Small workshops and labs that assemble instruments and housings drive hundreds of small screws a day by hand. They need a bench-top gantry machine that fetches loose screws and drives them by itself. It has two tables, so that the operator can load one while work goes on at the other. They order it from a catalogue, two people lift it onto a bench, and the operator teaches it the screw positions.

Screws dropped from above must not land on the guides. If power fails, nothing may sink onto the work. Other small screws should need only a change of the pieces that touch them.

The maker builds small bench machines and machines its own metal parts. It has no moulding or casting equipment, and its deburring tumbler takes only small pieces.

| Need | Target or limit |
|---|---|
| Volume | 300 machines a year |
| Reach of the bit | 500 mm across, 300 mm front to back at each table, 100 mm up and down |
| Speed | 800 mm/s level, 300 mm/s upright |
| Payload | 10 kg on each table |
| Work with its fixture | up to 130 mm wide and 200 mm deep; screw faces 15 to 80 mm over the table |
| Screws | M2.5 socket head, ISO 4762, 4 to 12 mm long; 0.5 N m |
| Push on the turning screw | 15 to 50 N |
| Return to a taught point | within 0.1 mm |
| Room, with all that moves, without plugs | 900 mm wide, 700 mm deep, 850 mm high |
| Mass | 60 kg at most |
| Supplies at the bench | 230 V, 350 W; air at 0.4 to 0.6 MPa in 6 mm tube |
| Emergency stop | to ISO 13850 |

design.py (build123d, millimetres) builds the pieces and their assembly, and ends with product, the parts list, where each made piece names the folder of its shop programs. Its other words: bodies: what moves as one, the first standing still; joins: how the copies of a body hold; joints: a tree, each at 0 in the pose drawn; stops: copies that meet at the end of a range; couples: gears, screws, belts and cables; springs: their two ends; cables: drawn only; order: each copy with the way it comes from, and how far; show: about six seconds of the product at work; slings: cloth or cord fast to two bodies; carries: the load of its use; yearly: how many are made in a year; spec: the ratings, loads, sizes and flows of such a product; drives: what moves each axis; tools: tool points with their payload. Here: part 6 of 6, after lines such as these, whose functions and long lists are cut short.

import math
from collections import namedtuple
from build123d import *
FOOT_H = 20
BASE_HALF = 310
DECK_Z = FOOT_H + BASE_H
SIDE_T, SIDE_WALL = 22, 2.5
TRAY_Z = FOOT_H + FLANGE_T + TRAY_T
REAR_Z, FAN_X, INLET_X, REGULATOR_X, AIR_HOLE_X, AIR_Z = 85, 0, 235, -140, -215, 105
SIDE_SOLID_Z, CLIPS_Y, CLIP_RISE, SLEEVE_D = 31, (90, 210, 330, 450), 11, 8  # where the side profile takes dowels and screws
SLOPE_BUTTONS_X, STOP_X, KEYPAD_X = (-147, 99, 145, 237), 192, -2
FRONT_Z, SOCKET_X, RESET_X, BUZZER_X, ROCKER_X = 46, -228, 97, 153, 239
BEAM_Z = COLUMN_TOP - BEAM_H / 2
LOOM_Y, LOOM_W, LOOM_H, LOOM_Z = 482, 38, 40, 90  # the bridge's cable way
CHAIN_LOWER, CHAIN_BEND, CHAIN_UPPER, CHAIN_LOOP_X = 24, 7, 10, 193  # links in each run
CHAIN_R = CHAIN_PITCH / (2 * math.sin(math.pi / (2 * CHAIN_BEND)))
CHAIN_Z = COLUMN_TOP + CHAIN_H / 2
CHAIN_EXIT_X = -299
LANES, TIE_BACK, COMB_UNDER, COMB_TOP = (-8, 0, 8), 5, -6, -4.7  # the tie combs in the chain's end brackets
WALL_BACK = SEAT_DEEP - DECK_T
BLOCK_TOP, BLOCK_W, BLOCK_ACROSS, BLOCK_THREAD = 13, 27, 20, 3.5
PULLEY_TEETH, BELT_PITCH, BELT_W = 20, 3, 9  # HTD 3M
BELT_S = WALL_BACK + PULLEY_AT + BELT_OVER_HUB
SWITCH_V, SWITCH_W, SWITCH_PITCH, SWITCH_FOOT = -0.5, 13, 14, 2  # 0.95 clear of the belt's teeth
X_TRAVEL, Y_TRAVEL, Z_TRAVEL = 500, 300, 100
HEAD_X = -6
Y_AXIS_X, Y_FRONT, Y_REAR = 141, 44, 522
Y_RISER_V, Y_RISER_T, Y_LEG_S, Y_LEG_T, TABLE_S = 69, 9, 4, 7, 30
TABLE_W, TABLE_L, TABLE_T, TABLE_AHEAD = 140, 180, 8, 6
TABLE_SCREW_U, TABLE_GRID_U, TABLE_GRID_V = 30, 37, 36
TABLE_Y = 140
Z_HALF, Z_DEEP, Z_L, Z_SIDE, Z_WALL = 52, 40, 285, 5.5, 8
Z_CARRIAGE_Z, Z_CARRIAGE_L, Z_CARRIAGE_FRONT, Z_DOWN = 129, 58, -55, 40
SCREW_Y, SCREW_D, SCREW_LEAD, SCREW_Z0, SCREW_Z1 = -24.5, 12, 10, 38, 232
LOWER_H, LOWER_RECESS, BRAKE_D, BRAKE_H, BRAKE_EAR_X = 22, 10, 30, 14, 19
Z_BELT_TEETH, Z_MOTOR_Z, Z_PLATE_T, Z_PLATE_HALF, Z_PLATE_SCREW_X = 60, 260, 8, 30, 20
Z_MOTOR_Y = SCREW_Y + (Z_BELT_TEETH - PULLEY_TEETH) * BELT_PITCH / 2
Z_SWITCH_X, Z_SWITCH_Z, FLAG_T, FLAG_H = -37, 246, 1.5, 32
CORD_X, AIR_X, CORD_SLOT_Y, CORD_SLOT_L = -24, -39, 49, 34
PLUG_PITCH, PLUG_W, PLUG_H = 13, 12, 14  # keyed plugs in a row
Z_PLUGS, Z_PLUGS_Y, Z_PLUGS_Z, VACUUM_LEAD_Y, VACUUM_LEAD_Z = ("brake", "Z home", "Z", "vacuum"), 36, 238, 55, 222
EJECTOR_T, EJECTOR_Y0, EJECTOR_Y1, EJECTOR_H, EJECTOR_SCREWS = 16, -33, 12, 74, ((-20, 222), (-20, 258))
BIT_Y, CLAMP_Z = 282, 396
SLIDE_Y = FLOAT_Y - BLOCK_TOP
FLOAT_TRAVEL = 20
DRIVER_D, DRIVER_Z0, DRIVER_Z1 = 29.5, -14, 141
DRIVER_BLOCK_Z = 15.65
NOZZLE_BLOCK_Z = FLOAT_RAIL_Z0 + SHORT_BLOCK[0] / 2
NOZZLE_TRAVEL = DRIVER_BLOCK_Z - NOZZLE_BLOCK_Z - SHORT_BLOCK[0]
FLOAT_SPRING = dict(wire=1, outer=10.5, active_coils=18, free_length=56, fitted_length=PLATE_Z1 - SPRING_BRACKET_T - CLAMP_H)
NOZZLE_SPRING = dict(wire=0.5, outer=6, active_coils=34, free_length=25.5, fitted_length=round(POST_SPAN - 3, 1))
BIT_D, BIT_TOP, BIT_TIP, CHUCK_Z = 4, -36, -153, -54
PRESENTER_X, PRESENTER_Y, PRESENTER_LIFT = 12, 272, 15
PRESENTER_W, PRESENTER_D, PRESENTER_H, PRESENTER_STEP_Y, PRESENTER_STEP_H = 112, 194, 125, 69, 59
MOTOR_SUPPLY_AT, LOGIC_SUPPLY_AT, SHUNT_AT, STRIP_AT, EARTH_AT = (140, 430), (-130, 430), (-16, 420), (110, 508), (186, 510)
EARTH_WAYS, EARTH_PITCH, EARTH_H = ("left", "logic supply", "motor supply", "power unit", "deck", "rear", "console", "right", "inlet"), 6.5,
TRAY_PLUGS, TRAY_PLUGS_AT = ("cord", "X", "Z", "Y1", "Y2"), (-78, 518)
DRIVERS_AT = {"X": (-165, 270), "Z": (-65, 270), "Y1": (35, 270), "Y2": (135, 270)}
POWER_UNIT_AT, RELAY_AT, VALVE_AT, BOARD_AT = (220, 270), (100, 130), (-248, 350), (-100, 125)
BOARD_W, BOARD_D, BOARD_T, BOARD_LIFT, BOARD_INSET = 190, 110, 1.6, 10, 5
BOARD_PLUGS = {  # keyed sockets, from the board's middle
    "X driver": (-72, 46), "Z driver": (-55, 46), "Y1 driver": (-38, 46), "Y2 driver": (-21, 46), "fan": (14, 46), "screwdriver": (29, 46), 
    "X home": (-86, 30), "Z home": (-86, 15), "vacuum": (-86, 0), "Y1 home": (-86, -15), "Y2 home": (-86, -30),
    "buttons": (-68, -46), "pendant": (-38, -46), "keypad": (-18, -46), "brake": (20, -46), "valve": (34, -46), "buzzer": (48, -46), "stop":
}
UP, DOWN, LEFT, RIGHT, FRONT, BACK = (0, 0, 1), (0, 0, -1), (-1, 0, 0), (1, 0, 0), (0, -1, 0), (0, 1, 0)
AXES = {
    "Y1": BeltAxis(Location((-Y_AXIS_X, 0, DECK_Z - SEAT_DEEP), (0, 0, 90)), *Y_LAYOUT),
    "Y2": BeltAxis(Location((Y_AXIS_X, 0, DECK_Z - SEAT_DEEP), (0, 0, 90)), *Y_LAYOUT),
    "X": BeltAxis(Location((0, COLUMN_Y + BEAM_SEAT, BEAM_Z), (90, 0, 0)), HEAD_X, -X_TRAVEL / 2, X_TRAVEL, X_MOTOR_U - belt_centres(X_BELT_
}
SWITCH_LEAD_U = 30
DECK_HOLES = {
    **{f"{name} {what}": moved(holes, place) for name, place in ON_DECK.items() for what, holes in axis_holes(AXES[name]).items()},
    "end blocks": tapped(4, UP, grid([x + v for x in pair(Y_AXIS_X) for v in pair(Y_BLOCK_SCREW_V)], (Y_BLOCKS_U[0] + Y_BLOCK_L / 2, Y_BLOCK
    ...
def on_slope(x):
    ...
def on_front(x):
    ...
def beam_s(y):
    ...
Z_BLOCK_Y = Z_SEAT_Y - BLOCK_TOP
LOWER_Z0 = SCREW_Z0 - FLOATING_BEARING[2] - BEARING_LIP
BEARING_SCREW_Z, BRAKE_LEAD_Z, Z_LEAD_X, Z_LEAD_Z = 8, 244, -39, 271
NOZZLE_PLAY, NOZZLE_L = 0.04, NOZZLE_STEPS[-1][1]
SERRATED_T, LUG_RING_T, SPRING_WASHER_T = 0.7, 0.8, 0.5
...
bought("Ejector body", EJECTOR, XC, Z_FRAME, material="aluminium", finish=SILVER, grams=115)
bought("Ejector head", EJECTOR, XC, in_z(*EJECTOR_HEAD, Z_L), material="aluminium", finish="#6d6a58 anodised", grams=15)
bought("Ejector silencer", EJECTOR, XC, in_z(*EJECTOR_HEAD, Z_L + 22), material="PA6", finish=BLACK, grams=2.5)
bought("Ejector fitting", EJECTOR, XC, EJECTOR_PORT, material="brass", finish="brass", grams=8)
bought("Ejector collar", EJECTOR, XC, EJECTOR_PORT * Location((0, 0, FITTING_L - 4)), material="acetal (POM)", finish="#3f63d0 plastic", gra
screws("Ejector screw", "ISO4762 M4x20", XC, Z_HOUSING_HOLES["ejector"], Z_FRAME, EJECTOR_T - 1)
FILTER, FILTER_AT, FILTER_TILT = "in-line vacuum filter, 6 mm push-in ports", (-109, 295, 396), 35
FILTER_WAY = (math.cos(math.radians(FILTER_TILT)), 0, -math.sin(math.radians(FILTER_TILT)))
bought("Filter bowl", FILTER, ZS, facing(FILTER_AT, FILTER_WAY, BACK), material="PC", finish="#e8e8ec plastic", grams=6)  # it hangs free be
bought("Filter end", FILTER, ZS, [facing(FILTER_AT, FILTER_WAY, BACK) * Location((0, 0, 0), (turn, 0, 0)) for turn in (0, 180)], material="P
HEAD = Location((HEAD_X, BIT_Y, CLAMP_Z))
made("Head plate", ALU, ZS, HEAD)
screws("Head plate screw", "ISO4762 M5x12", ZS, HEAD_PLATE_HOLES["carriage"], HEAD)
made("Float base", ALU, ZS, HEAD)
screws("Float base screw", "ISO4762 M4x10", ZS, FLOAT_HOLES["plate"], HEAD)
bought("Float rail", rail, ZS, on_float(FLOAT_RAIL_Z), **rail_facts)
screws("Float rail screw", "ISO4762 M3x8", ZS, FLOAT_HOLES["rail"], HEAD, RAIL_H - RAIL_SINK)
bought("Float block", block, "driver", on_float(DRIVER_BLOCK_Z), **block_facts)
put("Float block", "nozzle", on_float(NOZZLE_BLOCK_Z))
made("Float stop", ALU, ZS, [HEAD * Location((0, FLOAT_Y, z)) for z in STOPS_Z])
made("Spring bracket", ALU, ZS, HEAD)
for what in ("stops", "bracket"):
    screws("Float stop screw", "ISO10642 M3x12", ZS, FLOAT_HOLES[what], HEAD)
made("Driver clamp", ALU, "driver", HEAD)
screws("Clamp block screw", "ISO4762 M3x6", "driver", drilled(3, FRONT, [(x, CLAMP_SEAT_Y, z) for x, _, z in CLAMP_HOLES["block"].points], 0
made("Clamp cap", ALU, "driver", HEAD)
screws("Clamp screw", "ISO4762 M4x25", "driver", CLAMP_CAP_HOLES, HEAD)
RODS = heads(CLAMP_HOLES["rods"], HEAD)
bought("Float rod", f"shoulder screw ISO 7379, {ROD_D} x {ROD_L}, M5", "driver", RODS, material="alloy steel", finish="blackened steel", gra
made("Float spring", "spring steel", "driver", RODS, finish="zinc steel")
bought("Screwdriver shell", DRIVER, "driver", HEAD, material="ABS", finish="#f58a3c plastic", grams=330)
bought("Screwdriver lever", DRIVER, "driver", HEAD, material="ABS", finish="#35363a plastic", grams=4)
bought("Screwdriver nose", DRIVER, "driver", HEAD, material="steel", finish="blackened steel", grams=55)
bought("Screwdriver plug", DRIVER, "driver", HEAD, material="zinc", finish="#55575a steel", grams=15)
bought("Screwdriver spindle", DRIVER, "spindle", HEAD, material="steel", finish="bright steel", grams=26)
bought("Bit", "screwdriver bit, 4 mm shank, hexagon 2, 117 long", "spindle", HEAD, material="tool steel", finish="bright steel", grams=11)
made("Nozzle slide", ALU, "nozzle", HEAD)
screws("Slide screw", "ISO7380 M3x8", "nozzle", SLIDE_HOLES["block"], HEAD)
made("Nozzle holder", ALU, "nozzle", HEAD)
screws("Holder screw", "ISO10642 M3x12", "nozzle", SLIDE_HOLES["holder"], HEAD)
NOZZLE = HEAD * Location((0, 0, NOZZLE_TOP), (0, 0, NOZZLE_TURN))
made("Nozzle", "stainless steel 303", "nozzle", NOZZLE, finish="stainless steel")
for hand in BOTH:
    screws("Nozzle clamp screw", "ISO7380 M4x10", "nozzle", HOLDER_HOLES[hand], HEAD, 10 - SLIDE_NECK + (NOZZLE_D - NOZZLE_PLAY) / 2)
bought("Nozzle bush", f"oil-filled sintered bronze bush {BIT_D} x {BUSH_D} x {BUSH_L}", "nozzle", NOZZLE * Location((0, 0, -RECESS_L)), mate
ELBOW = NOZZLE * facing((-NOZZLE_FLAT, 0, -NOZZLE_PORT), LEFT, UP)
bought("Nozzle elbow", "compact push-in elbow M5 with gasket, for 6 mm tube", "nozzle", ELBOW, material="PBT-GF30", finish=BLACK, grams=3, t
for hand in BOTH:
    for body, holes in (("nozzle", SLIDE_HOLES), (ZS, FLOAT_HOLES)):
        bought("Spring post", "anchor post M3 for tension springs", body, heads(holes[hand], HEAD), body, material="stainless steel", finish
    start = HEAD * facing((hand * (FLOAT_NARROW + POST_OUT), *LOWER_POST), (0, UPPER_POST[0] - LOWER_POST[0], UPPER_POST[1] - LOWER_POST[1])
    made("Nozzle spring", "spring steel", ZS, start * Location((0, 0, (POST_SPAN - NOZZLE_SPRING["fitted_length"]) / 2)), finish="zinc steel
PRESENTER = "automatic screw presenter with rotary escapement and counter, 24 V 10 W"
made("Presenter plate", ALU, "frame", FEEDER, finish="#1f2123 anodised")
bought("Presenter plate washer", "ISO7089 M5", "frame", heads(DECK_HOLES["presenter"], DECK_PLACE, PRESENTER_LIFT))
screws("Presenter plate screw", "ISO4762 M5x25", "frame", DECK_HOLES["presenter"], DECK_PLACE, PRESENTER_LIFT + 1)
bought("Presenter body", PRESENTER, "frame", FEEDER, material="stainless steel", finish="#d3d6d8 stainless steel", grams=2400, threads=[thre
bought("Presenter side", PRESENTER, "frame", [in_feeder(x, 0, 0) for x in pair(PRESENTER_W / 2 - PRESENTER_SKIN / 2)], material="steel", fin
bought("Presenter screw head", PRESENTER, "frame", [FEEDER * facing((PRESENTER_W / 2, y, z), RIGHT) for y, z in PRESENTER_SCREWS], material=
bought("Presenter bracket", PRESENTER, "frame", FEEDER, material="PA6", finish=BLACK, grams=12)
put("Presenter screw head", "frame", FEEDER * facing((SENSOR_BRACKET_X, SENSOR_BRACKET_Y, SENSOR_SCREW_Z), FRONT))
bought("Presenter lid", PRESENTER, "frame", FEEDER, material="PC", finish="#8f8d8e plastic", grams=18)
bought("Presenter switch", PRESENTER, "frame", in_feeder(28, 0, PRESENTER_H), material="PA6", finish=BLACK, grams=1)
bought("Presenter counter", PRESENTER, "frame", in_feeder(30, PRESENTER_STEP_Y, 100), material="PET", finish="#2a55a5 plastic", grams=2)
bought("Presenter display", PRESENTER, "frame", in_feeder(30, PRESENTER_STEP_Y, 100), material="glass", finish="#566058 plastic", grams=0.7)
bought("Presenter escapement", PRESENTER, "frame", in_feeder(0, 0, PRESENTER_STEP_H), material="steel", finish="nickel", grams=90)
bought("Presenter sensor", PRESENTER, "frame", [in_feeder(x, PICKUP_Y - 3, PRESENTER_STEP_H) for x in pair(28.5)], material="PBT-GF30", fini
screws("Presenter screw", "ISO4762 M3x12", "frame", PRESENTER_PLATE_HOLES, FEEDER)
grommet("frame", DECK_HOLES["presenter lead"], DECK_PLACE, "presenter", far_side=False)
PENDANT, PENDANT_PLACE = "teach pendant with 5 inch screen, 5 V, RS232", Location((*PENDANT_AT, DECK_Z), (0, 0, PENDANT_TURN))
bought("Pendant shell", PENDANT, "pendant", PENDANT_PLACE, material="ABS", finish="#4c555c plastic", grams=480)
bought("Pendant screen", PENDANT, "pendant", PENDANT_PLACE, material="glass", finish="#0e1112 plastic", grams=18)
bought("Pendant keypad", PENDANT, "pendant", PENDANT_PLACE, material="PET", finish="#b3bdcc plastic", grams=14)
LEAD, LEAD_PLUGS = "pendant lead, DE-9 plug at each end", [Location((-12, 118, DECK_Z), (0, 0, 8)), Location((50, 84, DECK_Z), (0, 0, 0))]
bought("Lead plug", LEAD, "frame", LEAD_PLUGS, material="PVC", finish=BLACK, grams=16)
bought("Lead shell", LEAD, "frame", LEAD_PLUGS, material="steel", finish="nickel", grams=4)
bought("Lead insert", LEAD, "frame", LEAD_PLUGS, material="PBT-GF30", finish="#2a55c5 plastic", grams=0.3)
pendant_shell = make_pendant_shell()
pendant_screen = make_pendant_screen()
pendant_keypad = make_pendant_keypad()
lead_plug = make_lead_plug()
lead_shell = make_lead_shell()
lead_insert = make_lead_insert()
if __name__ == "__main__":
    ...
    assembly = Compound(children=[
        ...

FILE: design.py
        AT["Pendant shell"][0] * pendant_shell,  # Pendant shell-1
        AT["Pendant screen"][0] * pendant_screen,  # Pendant screen-1
        AT["Pendant keypad"][0] * pendant_keypad,  # Pendant keypad-1
        *[place * lead_plug for place in AT["Lead plug"]],  # Lead plug
        *[place * lead_shell for place in AT["Lead shell"]],  # Lead shell
        *[place * lead_insert for place in AT["Lead insert"]],  # Lead insert
    ])

# ---------------------------------------------------------------- order of assembly
def copies(*names, axis=any):
    return [f"{name}-{k + 1}" for name in names for k, tag in enumerate(AXIS[name]) if axis is any or tag == axis]


def world(place, way):
    return [round(c, 4) + 0 for c in (place * Location(way)).position - place.position]


def point(place, *at):
    return [round(c, 3) for c in (place * Location(at or (0, 0, 0))).position]


def step(names, way=UP, travel=120, axis=any):
    return [{"put": copies(*names.split(", "), axis=axis), "from": list(way), "travel": travel}]


def drive_in(names, travel=60, axis=any, sense=1):
    """Each copy comes in along its own axis."""
    steps = []
    for name in names.split(", "):
        ways = {}
        for copy in copies(name, axis=axis):
            ways.setdefault(tuple(world(AT[name][int(copy.split("-")[-1]) - 1], (0, 0, sense))), []).append(copy)
        steps += [{"put": group, "from": list(way), "travel": travel} for way, group in ways.items()]
    return steps


def group(name, steps, way=UP, travel=120):
    return [{"group": name, "steps": steps}, {"put": [f"@{name}"], "from": list(way), "travel": travel}]


def first(names, axis=any):
    return [{"put": copies(*names.split(", "), axis=axis)}]


def wind(name, axis=any):
    return [{"put": copies(name, axis=axis), "in_place": "wound"}]


MOTOR_PARTS = "Motor caps, Motor stator, Motor leads, Motor shaft"


def belt_axis_steps(axis):
    a, kind = AXES[axis], axis[0]
    up, down, ahead, astern = [world(a.frame, way) for way in (UP, DOWN, RIGHT, LEFT)]
    blocks = copies(f"{kind} block", axis=axis)
    bearing = lambda word, way: step("Idler inner ring, Idler outer ring", way, 30, f"{axis} {word}")
    return [
        *step(f"{kind} rail", up, 60, axis), *drive_in("Rail screw", axis=axis), *step("Tensioner pin", down, 80, axis),
        *group(f"{axis} tensioner", [*first("Tensioner", axis), *step("Idler axle", up, 40, axis), *drive_in("Jack screw", 20, axis)], down, 90), *drive_in("Tensioner washer, Tensioner screw", 80, axis),
        *group(f"{axis} idler", [*first("Idler wheel", axis), *bearing("Lower", down), *bearing("Upper", up)], up, 50),
        *step("Idler clip", astern, 12, axis), *step("Home switch", up, 50, axis), *drive_in("Switch screw, Lead grommet", axis=axis),
        *group(f"{axis} motor", [*first(MOTOR_PARTS, axis), *step("Pulley", up, 40, axis), *drive_in("Pulley set screw", 30, axis)], down, 140),
        *wind(f"{kind} belt", axis), *drive_in("Motor screw", 90, axis), *step("Belt anchor", up, 60, axis), *step("Belt wedge", ahead, 30, axis), *drive_in("Wedge screw", axis=axis),
        {"put": blocks[:2], "from": astern, "travel": 350}, {"put": blocks[2:], "from": ahead, "travel": 350},  # the blocks run on their rails before the carriage is screwed to them
        *step(f"{kind} carriage", up, 80, axis), *drive_in("Inner block screw, Outer block screw, Anchor screw", axis=axis),
    ]


def table_steps(axis):
    ends, buffers = copies("Y end block", axis=axis), copies("Large buffer", axis=axis)
    steps = belt_axis_steps(axis)
    for end, stops, way in zip(ends, (buffers[:2], buffers[2:]), (BACK, FRONT)):
        steps += group(f"{end} with buffers", [{"put": [end]}, {"put": stops, "from": list(way), "travel": 20}], UP, 40)
    plates = copies("Y end plate", axis=axis)
    return [*steps, *drive_in("End block screw", axis=axis), *step("Y cover", UP, 40, axis), *[{"put": [p], "from": list(way), "travel": 20} for p, way in zip(plates, (FRONT, BACK))],
            *drive_in("End plate screw", 20, axis), *step("Table", UP, 40, axis), *drive_in("Table screw", axis=axis)]


def column_steps(word, way):
    fitted = [*first(f"{word} column"), *drive_in("Large buffer", 20, word), *(drive_in("Column grommet", 20) if word == "Left" else [])]
    return [*step("Slot nut", BACK, 160, word), *drive_in("Column dowel", 20, word), *group(f"{word} column", fitted, way, 60), *drive_in("Column bolt, Hole plug", axis=word)]


def earth_steps(tag):
    return drive_in("Serrated washer, Earth ring terminal, Earth washer, Earth nut, Earth screw", 20, tag)


def z_bearing(k):
    return step("Fixed bearing inner ring, Fixed bearing outer ring", UP, 70, k)


def z_cap(word, out, into):
    fitted = [*first(f"Z {word} cap"), *step("Cover lug", into, 20, word), *drive_in("Lug screw", axis=word), *(drive_in("Cap grommet", 20) if word == "top" else [])]
    return [*group(f"Z {word} cap", fitted, out, 40), *drive_in(f"Z {word} cap screw", 40)]


Z_SLIDE_STEPS = [*first("Z carriage"), *drive_in("Buffer", 20, "Z"), *step("Z flag"), *drive_in("Flag screw"), *step("Ball screw, Ball nut", DOWN, 220), *drive_in("Ball nut screw", 110)]
Z_UNIT_STEPS = [
    *first("Z housing"), *step("Z rail", FRONT, 60), *drive_in("Rail screw", axis="Z"), *step("Home switch", FRONT, 60, "Z"), *drive_in("Switch screw, Lead grommet", axis="Z"),
    *step("Z block", DOWN, 170), *group("Z slide", Z_SLIDE_STEPS, FRONT, 80), *drive_in("Z inner block screw, Z outer block screw"),
    *step("Upper bearing block", UP, 80), *z_bearing(0), *z_bearing(1), *step("Lock nut", UP, 60), *step("Bearing retainer", UP, 60), *drive_in("Retainer screw"),
    *step("Floating bearing inner ring, Floating bearing outer ring", DOWN, 60), *step("Lower bearing block", DOWN, 60), *step("Bearing block dowel", BACK, 30), *drive_in("Bearing block screw"),
    *step("Brake body, Brake hub", DOWN, 60), *drive_in("Brake screw"), *z_cap("bottom", DOWN, UP),
    *step("Pulley", UP, 40, "Z screw"), *drive_in("Pulley set screw", 40, "Z screw"), *step("Z motor plate", BACK, 30), *drive_in("Motor plate screw"),
    *group("Z motor", [*first(MOTOR_PARTS, "Z"), *step("Pulley", UP, 40, "Z"), *drive_in("Pulley set screw", 30, "Z"), *step("Z motor slider", UP, 40), *drive_in("Z motor screw", 70)], DOWN, 40),
    *wind("Z belt"), *drive_in("Slider washer, Slider screw"),  # the motor is drawn back with 40 N while these are tightened
    *group("Z box", [*first("Z motor box"), *drive_in("Lead grommet", 20, "box"), *step("Box grommet", UP, 30), *step("Z plug block", RIGHT, 20), *step("Z box floor", DOWN, 20), *drive_in("Box floor screw"),
                     *step("Chain bracket", BACK, 30), *drive_in("Bracket screw")], BACK, 100),
]
CHAIN_STEPS = [*step("Drag chain", BACK, 60), *drive_in("Chain screw", 40), {"put": copies("Cable tie"), "in_place": "tied"}]
Z_COVER_STEPS = [
    *z_cap("top", UP, DOWN), *step("Z cover", FRONT, 40), *drive_in("Z cover screw"),
    *step("Ejector body, Ejector head, Ejector silencer, Ejector fitting, Ejector collar", LEFT, 40), *drive_in("Ejector screw"),
]
HEAD_STEPS = [
    *first("Float base"), *step("Float rail", FRONT, 30), *drive_in("Float rail screw"), {"put": ["Float block-1"], "from": DOWN, "travel": 130},
    *step("Driver clamp", FRONT, 40), *drive_in("Clamp block screw"), {"put": ["Float block-2"], "from": DOWN, "travel": 70}, *step("Float stop", FRONT, 40), *step("Float spring", UP, 60),
    *step("Spring bracket", UP, 30), *drive_in("Float stop screw, Float rod", 80),
    *group("nozzle", [*first("Nozzle slide"), *step("Nozzle holder", FRONT, 30), *drive_in("Holder screw"),
                      *group("nozzle with bush", [*first("Nozzle"), *step("Nozzle bush", UP, 20), *drive_in("Nozzle elbow", 20)], DOWN, 40), *drive_in("Nozzle clamp screw")], FRONT, 40),
    *drive_in("Slide screw, Spring post", 30), *[{"put": [spring], "from": way, "travel": 20} for spring, way in zip(copies("Nozzle spring"), (LEFT, RIGHT))],
]
TRAY_STEPS = [
    *first("Tray"), *drive_in("Clinch nut M4, Clinch nut M3", 10), *step("Motor supply, Motor supply cover"), *step("Logic supply, Logic supply cover"), *drive_in("Motor supply washer, Motor supply screw, Logic supply washer, Logic supply screw"),
    *step("Stepper driver, Screwdriver power unit, Stop relay, Regeneration clamp, Vacuum valve, Terminal strip, Earth bar, Tray plug block"), *drive_in("Earth washer", axis="tray"),
    *drive_in("Unit screw, Valve screw, Strip screw, Earth bar screw, Plug block screw, Board standoff"),
    *step("Controller board"), *drive_in("Board screw"),
]
SLOPE_OUT, SLOPE_IN = world(on_slope(0), UP), world(on_slope(0), DOWN)
CONSOLE_STEPS = [
    *first("Console"), *[s for k, place in enumerate(BUTTONS) for s in (
        {"put": [f"Push button body-{k + 1}", f"Push button-{k + 1}"], "from": world(place, UP), "travel": 50}, {"put": [f"Push button nut-{k + 1}"], "from": world(place, DOWN), "travel": 40})],
    *step("Stop collar", SLOPE_OUT, 20), *step("Emergency stop body, Emergency stop head", SLOPE_OUT, 50), *step("Emergency stop nut", SLOPE_IN, 30), *step("Emergency stop contacts", SLOPE_IN, 30),
    *step("Keypad, Keypad display", SLOPE_OUT, 30), *step("Mains switch housing, Mains switch rocker", FRONT, 40), *step("Buzzer", FRONT, 50), *step("Buzzer nut", BACK, 50),
    *step("Pendant socket, Socket insert", FRONT, 30), *drive_in("Jack post"), *drive_in("Console earth stud", 20), *earth_steps("console"),
]
REAR_STEPS = [
    *first("Rear panel"), *step("Fan frame, Fan rotor, Fan leads", FRONT, 40), *drive_in("Fan screw"),
    *[{"put": [nut], "path": [[0, -5, 0], [math.copysign(20, place.position.X - FAN_X), 0, 0]]} for nut, place in zip(copies("Fan nut"), AT["Fan nut"])],
    *drive_in("Earth stud", 20), *earth_steps("rear"), *step("Mains inlet", BACK, 50), *drive_in("Inlet screw"),
    *step("Inlet nut", FRONT, 40), *step("Filter regulator", BACK, 30), *drive_in("Regulator screw"), *step("Air grommet", BACK, 20),
]
PRESENTER_PARTS = ", ".join(name for name in PIECES if PIECES[name].get("bought") == PRESENTER)
ORDER = [
    *first("Deck"), *step("Cross member", DOWN), *drive_in("Cross member screw"), *earth_steps("deck"), *drive_in("Lead grommet", 20, "presenter"), *table_steps("Y1"), *table_steps("Y2"),
    *step("Right side profile", RIGHT, 80), *step("Left side profile", LEFT, 80), *drive_in("Deck screw", 150), *step("Foot, Foot washer", DOWN, 30), *drive_in("Foot screw"),
    *earth_steps("right"), *earth_steps("left"), *drive_in("Sleeve clip, Clip screw", 20), *column_steps("Left", LEFT), *drive_in("Loom grommet", 40),
    *group("bridge", [*first("Beam"), *drive_in("Beam grommet", 20), *belt_axis_steps("X"), *step("Beam back cover", BACK, 40)], RIGHT, 700), *drive_in("Beam screw", axis="Left"),
    *column_steps("Right", RIGHT), *drive_in("Beam screw", axis="Right"), *step("Column cap"), *drive_in("Column cap screw"), *step("X cover", FRONT, 40), *drive_in("X cover screw"),
    *group("Z unit", Z_UNIT_STEPS, FRONT, 120), *drive_in("Z housing screw"), *CHAIN_STEPS, *Z_COVER_STEPS,
    *step("Head plate", FRONT, 40), *drive_in("Head plate screw"), *group("head", HEAD_STEPS, FRONT, 100), *drive_in("Float base screw"),
    *group("screwdriver", [*first("Screwdriver shell, Screwdriver lever, Screwdriver nose, Screwdriver plug, Screwdriver spindle"), *step("Bit", DOWN, 40)], UP, 260),
    *step("Clamp cap", FRONT, 40), *drive_in("Clamp screw"), *step("Filter bowl, Filter end", FRONT, 60),
    *group("tray", TRAY_STEPS, BACK, 540), *drive_in("Tray screw"), *step("Corner block", FRONT, 30), *drive_in("Corner screw"),
    *group("console", CONSOLE_STEPS, FRONT, 80), *step("Right console cap", RIGHT, 20), *step("Left console cap", LEFT, 20), *drive_in("Console cap screw"),
    *group("rear panel", REAR_STEPS, BACK, 60), *drive_in("Rear panel screw"),
    {"group": "presenter", "steps": [*first(PRESENTER_PARTS), *step("Presenter plate", DOWN, 20), *drive_in("Presenter screw")]}, {"put": ["@presenter"], "path": [[0, 0, 3], [0, 300, 0]]},
    *[{"put": [f"Presenter plate {what}-{k + 1}"], "path": [[0, 0, 60], [0, out, 0]]}  # it is set with the nozzle down over a screw in its notch
      for what in ("washer", "screw") for k, out in enumerate((-350, 350))],
    *step("Lead plug, Lead shell, Lead insert", UP, 40), *step("Pendant shell, Pendant screen, Pendant keypad", FRONT, 10),
]

# ---------------------------------------------------------------- joints and drives
JOINTS, COUPLES, DRIVES, JOINS, STOPS = [], [], [], [], []
PENDANT_AWAY = 300


def joint(name, kind, on, moves, at, axis, travel=None, **more):
    JOINTS.append({"name": name, "type": kind, "on": on, "moves": moves, "at": at, "axis": list(axis), **({"range": travel} if travel else {}), **more})


def one(name, axis=any):
    return copies(name, axis=axis)[0]


for axis, a in AXES.items():
    start, down = a.home - a.carriage, world(a.frame, DOWN)
    joint(axis, "slide", "frame", f"{axis} carriage", point(a.frame, a.carriage, 0, BLOCK_TOP), world(a.frame, RIGHT), [start, start + a.travel],
          **({"after": {"pendant": PENDANT_AWAY}} if axis == "X" else {}))
    joint(f"{axis} motor", "hinge", "frame", f"{axis} rotor", point(a.frame, a.motor, 0, WALL_BACK), down)
    joint(f"{axis} idler", "hinge", "frame", f"{axis} idler", point(a.frame, a.idler, 0, BELT_S), down)
    belt = one(f"{axis[0]} belt", axis)
    COUPLES += [{"follows": f"{axis} motor", "drive": axis, "ratio": 360 / (PULLEY_TEETH * BELT_PITCH), "between": [one("Belt anchor", axis), one("Pulley", axis)], "belt": belt},
                {"follows": f"{axis} idler", "drive": f"{axis} motor", "between": [one("Pulley", axis), one("Idler wheel", axis)], "belt": belt}]
    DRIVES.append({"joint": axis, "by": [one("Motor stator", axis), one("Motor shaft", axis)], "rated": 60, "peak": 100, "speed": 800})
    JOINS += [[one("Idler axle", axis), one("Tensioner", axis), "press"], [one("Tensioner pin", axis), "Beam-1" if axis == "X" else "Deck-1", "press"], [one("Idler clip", axis), one("Idler axle", axis), "snap"]]
    JOINS += [[one("Idler outer ring", f"{axis} {word}"), one("Idler wheel", axis), "press"] for word in ("Lower", "Upper")]

# Over the presenter the controller keeps Z up; over the tables it has its whole range.
joint("Z", "slide", XC, ZS, point(Z_FRAME, 0, Z_BLOCK_Y, Z_CARRIAGE_Z), UP, [-Z_DOWN, Z_TRAVEL - Z_DOWN], after={"X": Y_AXIS_X - HEAD_X})
joint("Z screw", "hinge", XC, "Z screw", point(UPPER), DOWN)
joint("Z motor", "hinge", XC, "Z rotor", point(Z_FRAME, 0, Z_MOTOR_Y, Z_MOTOR_Z), DOWN)
joint("driver float", "slide", ZS, "driver", point(HEAD, 0, SLIDE_Y, DRIVER_BLOCK_Z), UP, [0, FLOAT_TRAVEL])
joint("nozzle float", "slide", ZS, "nozzle", point(HEAD, 0, SLIDE_Y, NOZZLE_BLOCK_Z), UP, [0, round(NOZZLE_TRAVEL, 1)])
joint("spindle", "hinge", "driver", "spindle", point(HEAD, 0, 0, NOSE_END), DOWN)
joint("stop button", "slide", "frame", "stop button", point(STOP_PLACE, 0, 0, 27), SLOPE_IN, [0, 4], holds_by=["Emergency stop head-1", "Emergency stop body-1"])
joint("mains switch", "hinge", "frame", "rocker", point(on_front(ROCKER_X), 0, 0, 1.1), world(on_front(0), BACK), [0, 16], holds_by=["Mains switch rocker-1", "Mains switch housing-1"])
for k, place in enumerate(BUTTONS):
    joint(f"button {k + 1}", "slide", "frame", f"button {k + 1}", point(place, 0, 0, 2), world(place, DOWN), [0, 2.5])
joint("pendant", "slide", "frame", "pendant", point(PENDANT_PLACE), (0, -0.6, 0.8), [0, PENDANT_AWAY], loose=True)  # hand-held; it only stands on the deck
COUPLES += [{"follows": "Z screw", "drive": "Z", "ratio": 360 / SCREW_LEAD, "between": ["Ball screw-1", "Ball nut-1"], "unit": True},
            {"follows": "Z motor", "drive": "Z screw", "between": [one("Pulley", "Z screw"), one("Pulley", "Z")], "belt": "Z belt-1"}]
DRIVES += [{"joint": "Z", "by": [one("Motor stator", "Z"), one("Motor shaft", "Z")], "rated": 150, "peak": 300, "speed": 300, "brake": True},
           {"joint": "spindle", "by": ["Screwdriver nose-1", "Screwdriver spindle-1"], "rated": 0.5, "peak": 1.6, "speed": 6000}]
# The ranges of X, Y1, Y2 and Z are the controller's; their buffers stand just beyond them.
STOPS += [{"joint": "driver float", "at": 0, "between": ["Float rod-1", "Spring bracket-1"]}, {"joint": "driver float", "at": FLOAT_TRAVEL, "between": ["Float block-1", "Float stop-2"]},
          {"joint": "nozzle float", "at": 0, "between": ["Float block-2", "Float stop-1"]}, {"joint": "nozzle float", "at": round(NOZZLE_TRAVEL, 1), "between": ["Float block-2", "Float block-1"]}]
JOINS += [[plug, f"{word} column-1", "snap"] for word in ("Right", "Left") for plug in copies("Hole plug", axis=word)]
JOINS += [[one("Lead grommet", tag), f"{wall}-1", "press"] for tag, wall in (("Y1", "Deck"), ("Y2", "Deck"), ("presenter", "Deck"), ("X", "Beam"), ("Z", "Z housing"), ("box", "Z motor box"))]
JOINS += [[nut, "Tray-1", "press"] for nut in copies("Clinch nut M4", "Clinch nut M3")]  # the sheet flows into their grooves
JOINS += [[copy, f"{wall}-1", "press"] for name, wall in (("Loom grommet", "Left side profile"), ("Column grommet", "Left column"), ("Beam grommet", "Beam"), ("Cap grommet", "Z top cap")) for copy in copies(name)]
JOINS += [[dowel, f"{word} bearing block-1", "press"] for word in ("Lower", "Upper") for dowel in copies("Bearing block dowel", axis=word)]
JOINS += [[dowel, f"{word} side profile-1", "press"] for word in ("Right", "Left") for dowel in copies("Column dowel", axis=word)]
JOINS += [[tie, "Drag chain-1", "tie"] for tie in copies("Cable tie", axis="frame")]
JOINS += [["Box grommet-1", "Z motor box-1", "glue"], ["Z plug block-1", "Z motor box-1", "glue"], ["Keypad-1", "Console-1", "glue"], ["Socket insert-1", "Pendant socket-1", "crimp"], ["Mains switch housing-1", "Console-1", "snap"], ["Bit-1", "Screwdriver spindle-1", "snap"],
          ["Floating bearing inner ring-1", "Ball screw-1", "press"], ["Screwdriver shell-1", "Driver clamp-1", "clamp"], ["Screwdriver shell-1", "Clamp cap-1", "clamp"],
          *[[plug, "Deck-1", "rests"] for plug in copies("Lead plug")]]
SPRINGS = [*[{"copy": f"Float spring-{k + 1}", "from": ["driver", point(place)], "to": [ZS, point(place, 0, 0, FLOAT_SPRING["fitted_length"])]} for k, place in enumerate(RODS)],
           *[{"copy": f"Nozzle spring-{k + 1}", "from": [ZS, point(place)], "to": ["nozzle", point(place, 0, 0, NOZZLE_SPRING["fitted_length"])]} for k, place in enumerate(AT["Nozzle spring"])]]

# ---------------------------------------------------------------- cables and tubes
# Mains, 230 V 350 W: inlet with a T 5 A fuse, two-pole rocker, distribution block; the wires to and from the rocker run in a sleeve, clipped to the right side profile.
# Earth: inlet, rear panel, deck, console, both side profiles, both supplies and the screwdriver's unit each have their own wire and terminal on the tray's earth bar.
# 48 V 7.3 A from the motor supply to four drivers of 80 V 5.6 A and a 52 V clamp, which takes what braking gives back (two loaded tables and X: 9 J, 240 W for 0.1 s).
#   Each driver has a four-core cable to its motor (2.8 A a phase), by the tray's plug block; Z's motor, brake, home switch and vacuum switch also plug in inside the Z box.
# 32 V 2 A from the screwdriver's power unit, by the plug block and the driver cord, which also carries the clutch switch.
# 24 V 4.5 A from the logic supply to the controller board (fuse 2 A), which makes 5 V 0.5 A and 3.3 V 0.1 A. On the board's sockets:
#   step, direction and enable, 5 V, for each driver; inputs for X, Z, Y1 and Y2 home, vacuum switch, presenter ready, clutch signal and four buttons;
#   outputs for brake (0.17 A), valve (0.1 A), buzzer and screwdriver start; 24 V for safety relay (0.1 A), fan (0.1 A) and presenter (0.4 A); 3.3 V and data for the keypad, 5 V and RS232 for the pendant.
# Stop, category 1: each of the button's two opening contacts is a channel of the safety relay. Its instant contact drops RUN, which feeds the screwdriver's start and makes the
#   controller brake the axes (a loaded table: 61 mm, 0.15 s). After 0.3 s its delayed contacts cut the mains of motor supply and screwdriver unit, and SAFE, which holds the Z brake open.
#   It closes again only on the front panel's reset button, and not with a welded contact. The steppers have no encoders.
# Air, 0.5 MPa: regulator, valve, chain, ejector; vacuum from there through the filter to the nozzle.
CABLES = []
BEND = 3.2  # diameters
BROWN, BLUE, EARTH, RED, GREY, RUBBER, WHITE = "brown plastic", "blue plastic", "#7fb82e plastic", "red plastic", "grey plastic", "black rubber", "#e4e6ea plastic"


def lay(d, finish, *runs):
    """A cable along straight runs with round bends. A run is a body and its corners; a fourth number is a corner's own radius."""
    corners = [(body, Vector(c[:3]), c[3] if len(c) > 3 else BEND * d) for body, *run in runs for c in run]
    legs = [b[1] - a[1] for a, b in zip(corners, corners[1:])]
    back = [0, *[r * math.tan(math.radians(u.get_angle(v)) / 2) for (_, _, r), u, v in zip(corners[1:], legs, legs[1:])], 0]
    through = []
    for k, leg in enumerate(legs):
        way, spare = leg.normalized(), leg.length - back[k] - back[k + 1]
        share = min(1, leg.length / (back[k] + back[k + 1] or 1))
        ends = [(corners[k][0], corners[k][1] + way * back[k] * share), (corners[k + 1][0], corners[k + 1][1] - way * back[k + 1] * share)]
        through += [[body, [round(c, 1) for c in at], [round(c, 3) for c in way]] for body, at in ends[:1 + (spare > 1)]]
    CABLES.append({"d": d, "finish": finish, "through": through})


def drape(d, finish, *runs):
    """A cable that hangs free through its points."""
    CABLES.append({"d": d, "finish": finish, "through": [[body, *map(list, p)] if len(p) == 2 else [body, list(p)] for body, *run in runs for p in run]})


def leave(terminal, d, z):
    """From a terminal (its place, and the way out of it) to the height at which the cable runs."""
    at, way = Vector(terminal[0]), Vector(terminal[1])
    out = at if abs(way.Z) > 0.99 else at + way * (BEND * d + 3)
    return [tuple(at), *[tuple(out)] * (out != at), *[(out.X, out.Y, z)] * (abs(out.Z - z) > 2 * BEND * d)]


def wire(d, finish, start, end, z, *via):
    lay(d, finish, ("frame", *leave(start, d, z), *[(x, y, z) for x, y in via], *leave(end, d, z)[::-1]))


def on_top(at, dx, dy, height):
    return (at[0] + dx, at[1] + dy, TRAY_Z + height), UP


def behind(place, *at):
    return point(place, *at), world(place, DOWN)


board = lambda plug, dx=0, dy=0: on_top(BOARD_AT, BOARD_PLUGS[plug][0] + dx, BOARD_PLUGS[plug][1] + dy, BOARD_LIFT + BOARD_T + 4)
unit_terminal = lambda at, dy: on_top(at, 6.5 - UNIT_W / 2, dy, 18)
strip = lambda pole, side: on_top(STRIP_AT, 10 * pole - 25, 5 * side, 15)
relay = lambda pole, side: on_top(RELAY_AT, 5.5 * pole - 19.25, 22 * side, 20)
motor_supply = lambda pole: ((MOTOR_SUPPLY_AT[0] - 101, MOTOR_SUPPLY_AT[1] + 49.75 - 9.5 * pole, TRAY_Z + 20.9), LEFT)
logic_supply = lambda pole: ((LOGIC_SUPPLY_AT[0] + 58, LOGIC_SUPPLY_AT[1] + 16.25 - 9.5 * pole, TRAY_Z + 20.9), RIGHT)
inlet = lambda x, y: behind(AT["Mains inlet"][0], x, y, -32)
rocker = lambda x, y: behind(on_front(ROCKER_X), x, y, -26)
earth = lambda way: ((EARTH_AT[0] + in_row(EARTH_WAYS, way, EARTH_PITCH), EARTH_AT[1] - 5, TRAY_Z + EARTH_H / 2), FRONT)
tray_plug = lambda name, side: on_top(TRAY_PLUGS_AT, in_row(TRAY_PLUGS, name, PLUG_PITCH), 3 * side, PLUG_H)
z_plug = lambda name, z: (Z_PLUGS_X, Z_PLUGS_Y + in_row(Z_PLUGS, name, PLUG_PITCH), z)
MOTOR_POLE, PLUS_POLE, MINUS_POLE, SIGNAL_POLE = 36, 14, 7, -30
SLEEVE_X, SLEEVE_Z = BASE_HALF - SIDE_T - SLEEVE_D / 2 - 1, FOOT_H + SIDE_SOLID_Z + CLIP_RISE


def lug(tag, way):
    """Where an earth wire leaves its ring terminal."""
    place = AT["Earth ring terminal"][AXIS["Earth ring terminal"].index(tag)]
    out, way = Vector(world(place, UP)), Vector(way)
    return tuple(place.position + out * LUG_RING_T + way * 4.2), tuple(way * 0.8 + out * 0.6)


def sleeved(k, finish, rear, front):
    """One of the five wires in the mains sleeve."""
    x, z = SLEEVE_X + 2.3 * math.cos(k * math.tau / 5), SLEEVE_Z + 2.3 * math.sin(k * math.tau / 5)
    lay(2.6, finish, ("frame", *leave(rear, 2.6, 70), (262, 492, 70), (x, CLIPS_Y[-1] + 22, z), (x, CLIPS_Y[0] - 22, z), *leave(front, 2.6, z)[::-1]))


for side, finish, pole in ((1, BROWN, 0), (-1, BLUE, 2)):
    sleeved(pole, finish, inlet(7 * side, 3), rocker(0, 5.5 * side))
    sleeved(pole + 1, finish, strip(pole, -1), rocker(10, 5.5 * side))
wire(2.6, EARTH, inlet(0, 7), earth("inlet"), 72)
sleeved(4, EARTH, earth("console"), lug("console", BACK))
lay(SLEEVE_D, RUBBER, ("frame", (SLEEVE_X, CLIPS_Y[-1] + 12, SLEEVE_Z), (SLEEVE_X, CLIPS_Y[0] - 12, SLEEVE_Z)))
wire(2.6, EARTH, earth("rear"), lug("rear", LEFT), 66)
wire(2.6, EARTH, earth("deck"), lug("deck", BACK), 78)
wire(2.6, EARTH, earth("right"), lug("right", UP), 64, (250, 494))
wire(2.6, EARTH, earth("left"), lug("left", UP), 64, (-240, 494))
wire(2.6, BROWN, strip(1, -1), relay(6, 1), 70, (85, 340), (85, 200))
wire(2.6, BROWN, relay(7, 1), strip(4, -1), 73, (88, 200), (88, 340))
for name, z, live, neutral, pole in (("motor supply", 68, strip(4, 1), strip(2, 1), motor_supply), ("logic supply", 77, strip(0, 1), strip(3, 1), logic_supply),
                                     ("power unit", 68, strip(5, -1), strip(3, -1), lambda k: unit_terminal(POWER_UNIT_AT, 42 - 6 * k))):
    for k, (finish, start) in enumerate(((BROWN, live), (BLUE, neutral), (EARTH, earth(name)))):
        wire(2.6, finish, start, pole(k), z + 3 * k)
for k, (axis, at) in enumerate(DRIVERS_AT.items()):
    wire(2.6, RED, motor_supply(6 + k % 3), unit_terminal(at, PLUS_POLE), 70 + 3 * k, (at[0] - 39, 350))
    wire(2.6, RUBBER, motor_supply(3 + k % 3), unit_terminal(at, MINUS_POLE), 70 + 3 * k, (at[0] - 42, 350))
    wire(4, GREY, board(f"{axis} driver"), unit_terminal(at, SIGNAL_POLE), 84 + 4 * k)
    wire(5, RUBBER, unit_terminal(at, MOTOR_POLE), tray_plug(axis, -1), 82)
wire(6, RUBBER, unit_terminal(POWER_UNIT_AT, 10), tray_plug("cord", -1), 88)
for finish, pole, dy in ((RED, 7, -7), (RUBBER, 4, 7)):
    wire(2.6, finish, motor_supply(pole), on_top(SHUNT_AT, 6.5 - SHUNT_W / 2, dy, 18), 68)
wire(2.6, RED, logic_supply(5), board("24 V", -2), 86)
wire(2.6, RUBBER, logic_supply(4), board("24 V", 2), 89)
wire(4, GREY, board("screwdriver"), unit_terminal(POWER_UNIT_AT, SIGNAL_POLE), 100)
for k in range(3):
    wire(1.5, RED, board("stop", 0, 2.5 * (k - 1)), relay(k, 1), 63 + 2 * k, (40, 152 + 2 * k))
for k, (x, y) in enumerate(((-4.4, -6.7), (-4.4, 6.7), (4.4, -6.7), (4.4, 6.7))):
    wire(2, RED, relay(2 + k, -1), behind(STOP_PLACE, x, y, -34), 84 + 2 * k)
for k, (side, finish) in enumerate(((1, RED), (-1, RUBBER))):
    wire(1.5, finish, board("relay", 0, -1.25 * side), relay(k, -1), 72 + side, (50, 108 + side))
    wire(1.5, finish, relay(6 + k, -1), behind(BUTTONS[-1], 4.75 * side, 0, -37), 66 + side)
    wire(1.5, finish, board("valve", 1.25 * side), on_top(VALVE_AT, 50 + 3 * side, 0, VALVE_H), 93 + side, (-212, 200))
    wire(1.4, finish, board("fan", 1.25 * side), (point(FAN_PLACE, 0.7 * side, -52, 1.5), (0.87, -0.5, 0)), 97 + side)
    for n, place in enumerate(BUTTONS[:-1]):
        wire(1.5, finish, board("buttons", 2.5 * n - 5 if side > 0 else 5), behind(place, 4.75 * side, 0, -37), 70 + 3 * n + 0.75 * side)
    wire(2.6, GREY, board("keypad", 2.5 * side), behind(on_slope(KEYPAD_X), 3 * side, 0, -12), 86)
    wire(1.5, finish, board("buzzer", 1.25 * side), ((BUZZER_X + 3 * side, 32, FRONT_Z), BACK), 66 + side)
wire(4, GREY, board("pendant"), behind(on_front(SOCKET_X), 0, 0, -10), 76)
PRESENTER_LEAD = DECK_HOLES["presenter lead"].points[0][:2]
lay(4, RUBBER, ("frame", *leave(board("presenter"), 4, 100), (*PRESENTER_LEAD, 100), (*PRESENTER_LEAD, DECK_Z + 35), (PRESENTER_LEAD[0], PRESENTER_Y + PRESENTER_D, DECK_Z + 35)))


def home_lead(a, depth):
    """From a home switch through the wall behind it."""
    return [point(a.frame, a.home + u, SWITCH_V, s) for u, s in ((13, 3.5), (SWITCH_LEAD_U + 2, 3.5), (SWITCH_LEAD_U + 2, -depth))]


def motor_leads(axis):
    place = AT["Motor leads"][AXIS["Motor leads"].index(axis)]
    return point(place, 0, -40, -47.6), world(place, FRONT)


for axis in ("Y1", "Y2"):
    lay(3, GREY, ("frame", *home_lead(AXES[axis], 50), *leave(board(f"{axis} home"), 3, DECK_Z - 51)[::-1]))
wire(5, RUBBER, motor_leads("Y1"), tray_plug("Y1", 1), 97.4)
wire(5, RUBBER, motor_leads("Y2"), tray_plug("Y2", 1), 97.4, (motor_leads("Y2")[0][0] + 19, 440), (tray_plug("Y2", 1)[0][0], 440))

RISER_X = -BASE_HALF - 16


def up_column(y, layer, terminal, d, *via):
    """From a terminal in the base through the left side profile into the column."""
    z = LOOM_Z - layer
    return [*leave(terminal, d, z), *[(*p, z) for p in via], (RISER_X - layer, y, z)]


def into_chain(y, layer):
    """Out of the column, through the beam's top and round the chain's loop."""
    up, r = layer - 1.5, CHAIN_R - layer + 1.5
    return [(RISER_X - layer, y, BEAM_Z - 22 + layer), (CHAIN_EXIT_X - 1 - layer, y, BEAM_Z + 14 + layer), (CHAIN_EXIT_X - 1 - layer, y, CHAIN_Z + up),
            (CHAIN_LOOP_X + r, y, CHAIN_Z + up, r), (CHAIN_LOOP_X + r, y, CHAIN_Z + 2 * CHAIN_R - up, r)]


def to_z_unit(d, finish, lane, layer, start, via, box_x, *inside):
    y, z = LOOM_Y + lane, CHAIN_Z + 2 * CHAIN_R + 1.5 - layer
    lay(d, finish, ("frame", *up_column(y, layer, start, d, *via(y)), *into_chain(y, layer)), (XC, (HEAD_X + box_x, y, z), *[point(Z_FRAME, *p) for p in inside]))


def from_z_plug(d, finish, name, *way):
    lay(d, finish, (XC, *[point(Z_FRAME, *p) for p in (z_plug(name, Z_PLUGS_Z), *way)]))


along_wall = lambda x: lambda y: [(x, 200), (x, y)]
behind_motor = lambda y: [(-200, TRAY_PLUGS_AT[1] + 3), (-250, y)]
down_to = lambda name, z: (z_plug(name, z), z_plug(name, Z_PLUGS_Z + PLUG_H))
THIN = 4.7  # the thin leads lie on the thick ones
lay(5, RUBBER, ("frame", *up_column(LOOM_Y + 13.5, 5, tray_plug("X", 1), 5, *behind_motor(LOOM_Y + 13.5)), (RISER_X - 5, LOOM_Y + 13.5, BEAM_Z), motor_leads("X")[0]))
lay(3, GREY, ("frame", *up_column(LOOM_Y - 13.5, 5, board("X home"), 3, *along_wall(-280)(LOOM_Y - 13.5)), (RISER_X - 5, LOOM_Y - 13.5, BEAM_Z + SWITCH_V),
              *home_lead(AXES["X"], -beam_s(LOOM_Y - 13.5))[::-1]))
CORD_EXIT = (CORD_X, 30, Z_L + 17)
SLEEVE = [[point(HEAD, 0, 0, DRIVER_Z1 + GLAND_H), list(UP)], [[-7.5, 282, 590]], [[-14, 281, 632], [-0.26, -0.05, 0.96]]]
to_z_unit(6, RUBBER, LANES[0], 0, tray_plug("cord", 1), behind_motor, CORD_X, (CORD_X, 65, 280), CORD_EXIT)
CABLES[-1]["through"] += [[XC, [-42, 345, 662]], ["driver", [-38, 294, 682], [0.3, -0.95, 0]], ["driver", [-22, 277, 658]],
                          *[["driver", at, *[[-c for c in w] for w in way]] for at, *way in SLEEVE[::-1]]]
CABLES.append({"d": 11, "finish": RUBBER, "through": [["driver", *p] for p in SLEEVE]})  # the cord's sleeve is a coil spring
to_z_unit(5, RUBBER, LANES[1], 0, tray_plug("Z", 1), behind_motor, -31, (-31, 64, 280), *down_to("Z", 279))
from_z_plug(5, RUBBER, "Z", (-41, 36, 213))
to_z_unit(6, WHITE, LANES[2], 0, ((VALVE_AT[0], VALVE_AT[1] + 31.5, TRAY_Z + VALVE_H / 2), BACK), lambda y: [(VALVE_AT[0], y)], -38, (-38, 65, 280), (-40, 35, 299), (EJECTOR_HEAD[0], 20, 303), (EJECTOR_HEAD[0], 10, 303))
for lane, name, wall_x, box_x, box_y in zip(LANES, ("brake", "Z home", "vacuum"), (-268, -272, -276), (-33, -36, -39.5), (62, 62, 67)):
    to_z_unit(3, GREY, lane, THIN, board(name), along_wall(wall_x), box_x, (box_x, box_y, 275), *down_to(name, 275))
from_z_plug(3, GREY, "brake", z_plug("brake", 222), (-31, 3.7, 222), (-20, 3.7, 252), (0, 3.7, 252), (0, -5.2, 236), (0, -5.2, LOWER_Z0 - 1), (0, SCREW_Y + BRAKE_D / 2, BRAKE_Z + 4))

from_z_plug(3, GREY, "Z home", z_plug("Z home", 224), (-33, 11, 224), (-34, 11, 256), (Z_LEAD_X, 12, Z_LEAD_Z + 1.5), (Z_LEAD_X, -11.3, Z_LEAD_Z + 1.5), (Z_SWITCH_X, -11.3, Z_SWITCH_Z + 13))
from_z_plug(3, GREY, "vacuum", (-36, VACUUM_LEAD_Y, VACUUM_LEAD_Z), (-64, VACUUM_LEAD_Y, VACUUM_LEAD_Z), (-62, EJECTOR_Y1, VACUUM_LEAD_Z))
AIR_Y = REGULATOR_AT[1] + 20
lay(6, WHITE, ("frame", (REGULATOR_X - 25, AIR_Y, AIR_Z), (AIR_HOLE_X, AIR_Y, AIR_Z), (AIR_HOLE_X, 400, AIR_Z), (AIR_HOLE_X + 4, 285, 60), (VALVE_AT[0], 285, TRAY_Z + VALVE_H / 2), (VALVE_AT[0], VALVE_AT[1] - 22, TRAY_Z + VALVE_H / 2)))

filter_end = lambda side: (tuple(round(c + side * (FILTER_L / 2 - 6) * w, 1) for c, w in zip(FILTER_AT, FILTER_WAY)), FILTER_WAY)
drape(6, WHITE, (XC, (point(EJECTOR_PORT, 0, 0, FITTING_L - 4), FRONT), (-93, 300, 578), (-135, 295, 540)), (ZS, (-163, 295, 478), (-154, 295, 434), filter_end(-1)))
drape(6, WHITE, (ZS, filter_end(1), (-56, 292, 358)), ("nozzle", (-31, 292, 325), (point(ELBOW, 3, 0, ELBOW_AXIS), DOWN)))
COIL_AT, COIL_W, COIL_L, COIL_TURNS = (-8, 150), 43, 72, 3
coil_point = lambda a: (round(COIL_AT[0] + (COIL_W - a / 150) * math.cos(math.radians(a))), round(COIL_AT[1] + a / 60 + COIL_L * math.sin(math.radians(a))), round(DECK_Z + 3.5 + a / 60 * (1 + 0.4 * math.sin(math.radians(a)))))
lead_end = lambda place, sense: (point(place, 0, 42, 7.5), world(place, (0, sense, 0)))
drape(6, RUBBER, ("frame", lead_end(LEAD_PLUGS[1], 1), *[coil_point(a) for a in range(30, 360 * COIL_TURNS + 61, 45)], (-18, 222, 186), (-36, 205, 199), (-27, 186, 178), lead_end(LEAD_PLUGS[0], -1)))

PICKUP_X, FEED = PRESENTER_X - HEAD_X, -34
WORK_Y = BIT_Y - TABLE_Y


def drive_screw(x, **tables):
    """Fetch a screw from the presenter, and bring it down over a table."""
    return [{"move": {"X": PICKUP_X, "Z": 15}, "seconds": 0.5}, {"move": {"Z": -5}, "seconds": 0.25}, {"move": {"Z": 30}, "seconds": 0.25},
            {"move": {"X": x - HEAD_X, **tables}, "seconds": 0.9}, {"move": {"Z": FEED}, "seconds": 0.45}]


product = {
    "name": "Benchtop screwdriving gantry robot with two tables",
    "yearly": 300,
    "pieces": PIECES,
    "bodies": {body: [f"{name}-{k + 1}" for name in BODY for k, b in enumerate(BODY[name]) if b == body] for body in dict.fromkeys(b for name in BODY for b in BODY[name])},
    "joins": JOINS,
    "joints": JOINTS,
    "stops": STOPS,
    "couples": COUPLES,
    "drives": DRIVES,
    "springs": SPRINGS,
    "slings": [["Drag chain-1", "frame", XC]],  # a chain of 41 hinged links that rolls along with the head and never comes taut
    "cables": CABLES,
    "tools": [{"on": "Bit-1", "at": point(HEAD, 0, 0, BIT_TIP), "payload_kg": 0.01},
              *[{"on": one("Table", axis), "at": point(AXES[axis].frame, TABLE_Y, 0, TABLE_S + TABLE_T), "payload_kg": 10} for axis in ("Y1", "Y2")]],
    "carries": [{"on": [table], "newtons": 140} for table in copies("Table")],  # 10 kg of work and the bit's thrust
    "order": ORDER,
    "show": [*drive_screw(-Y_AXIS_X + TABLE_GRID_V / 2, Y1=WORK_Y + TABLE_GRID_U), {"move": {"Z": FEED - 5, "nozzle float": 5, "spindle": 1440}, "seconds": 0.6, "steady": True}, {"move": {"Z": 30, "nozzle float": 0}, "seconds": 0.35},
             *drive_screw(Y_AXIS_X + 1.5 * TABLE_GRID_V, Y1=0, Y2=WORK_Y + TABLE_GRID_U), {"move": {"Z": FEED - 5, "nozzle float": 5, "spindle": 2880}, "seconds": 0.6, "steady": True}, {"move": {"Z": 30, "nozzle float": 0}, "seconds": 0.35},
             {"move": {"X": 0, "Y2": 0, "Z": 0}, "seconds": 0.7}],
    "spec": {"grams": 53000, "size": [690, None, None], "volts": 230, "watts": 350,
             "flows": [{"of": "air", "bar": 0.85, "in": point(NOZZLE, 0, 0, 1 - NOZZLE_L), "out": point(ELBOW, ELBOW_UP - 2, 0, ELBOW_AXIS), "bore": 1.5}]},
}
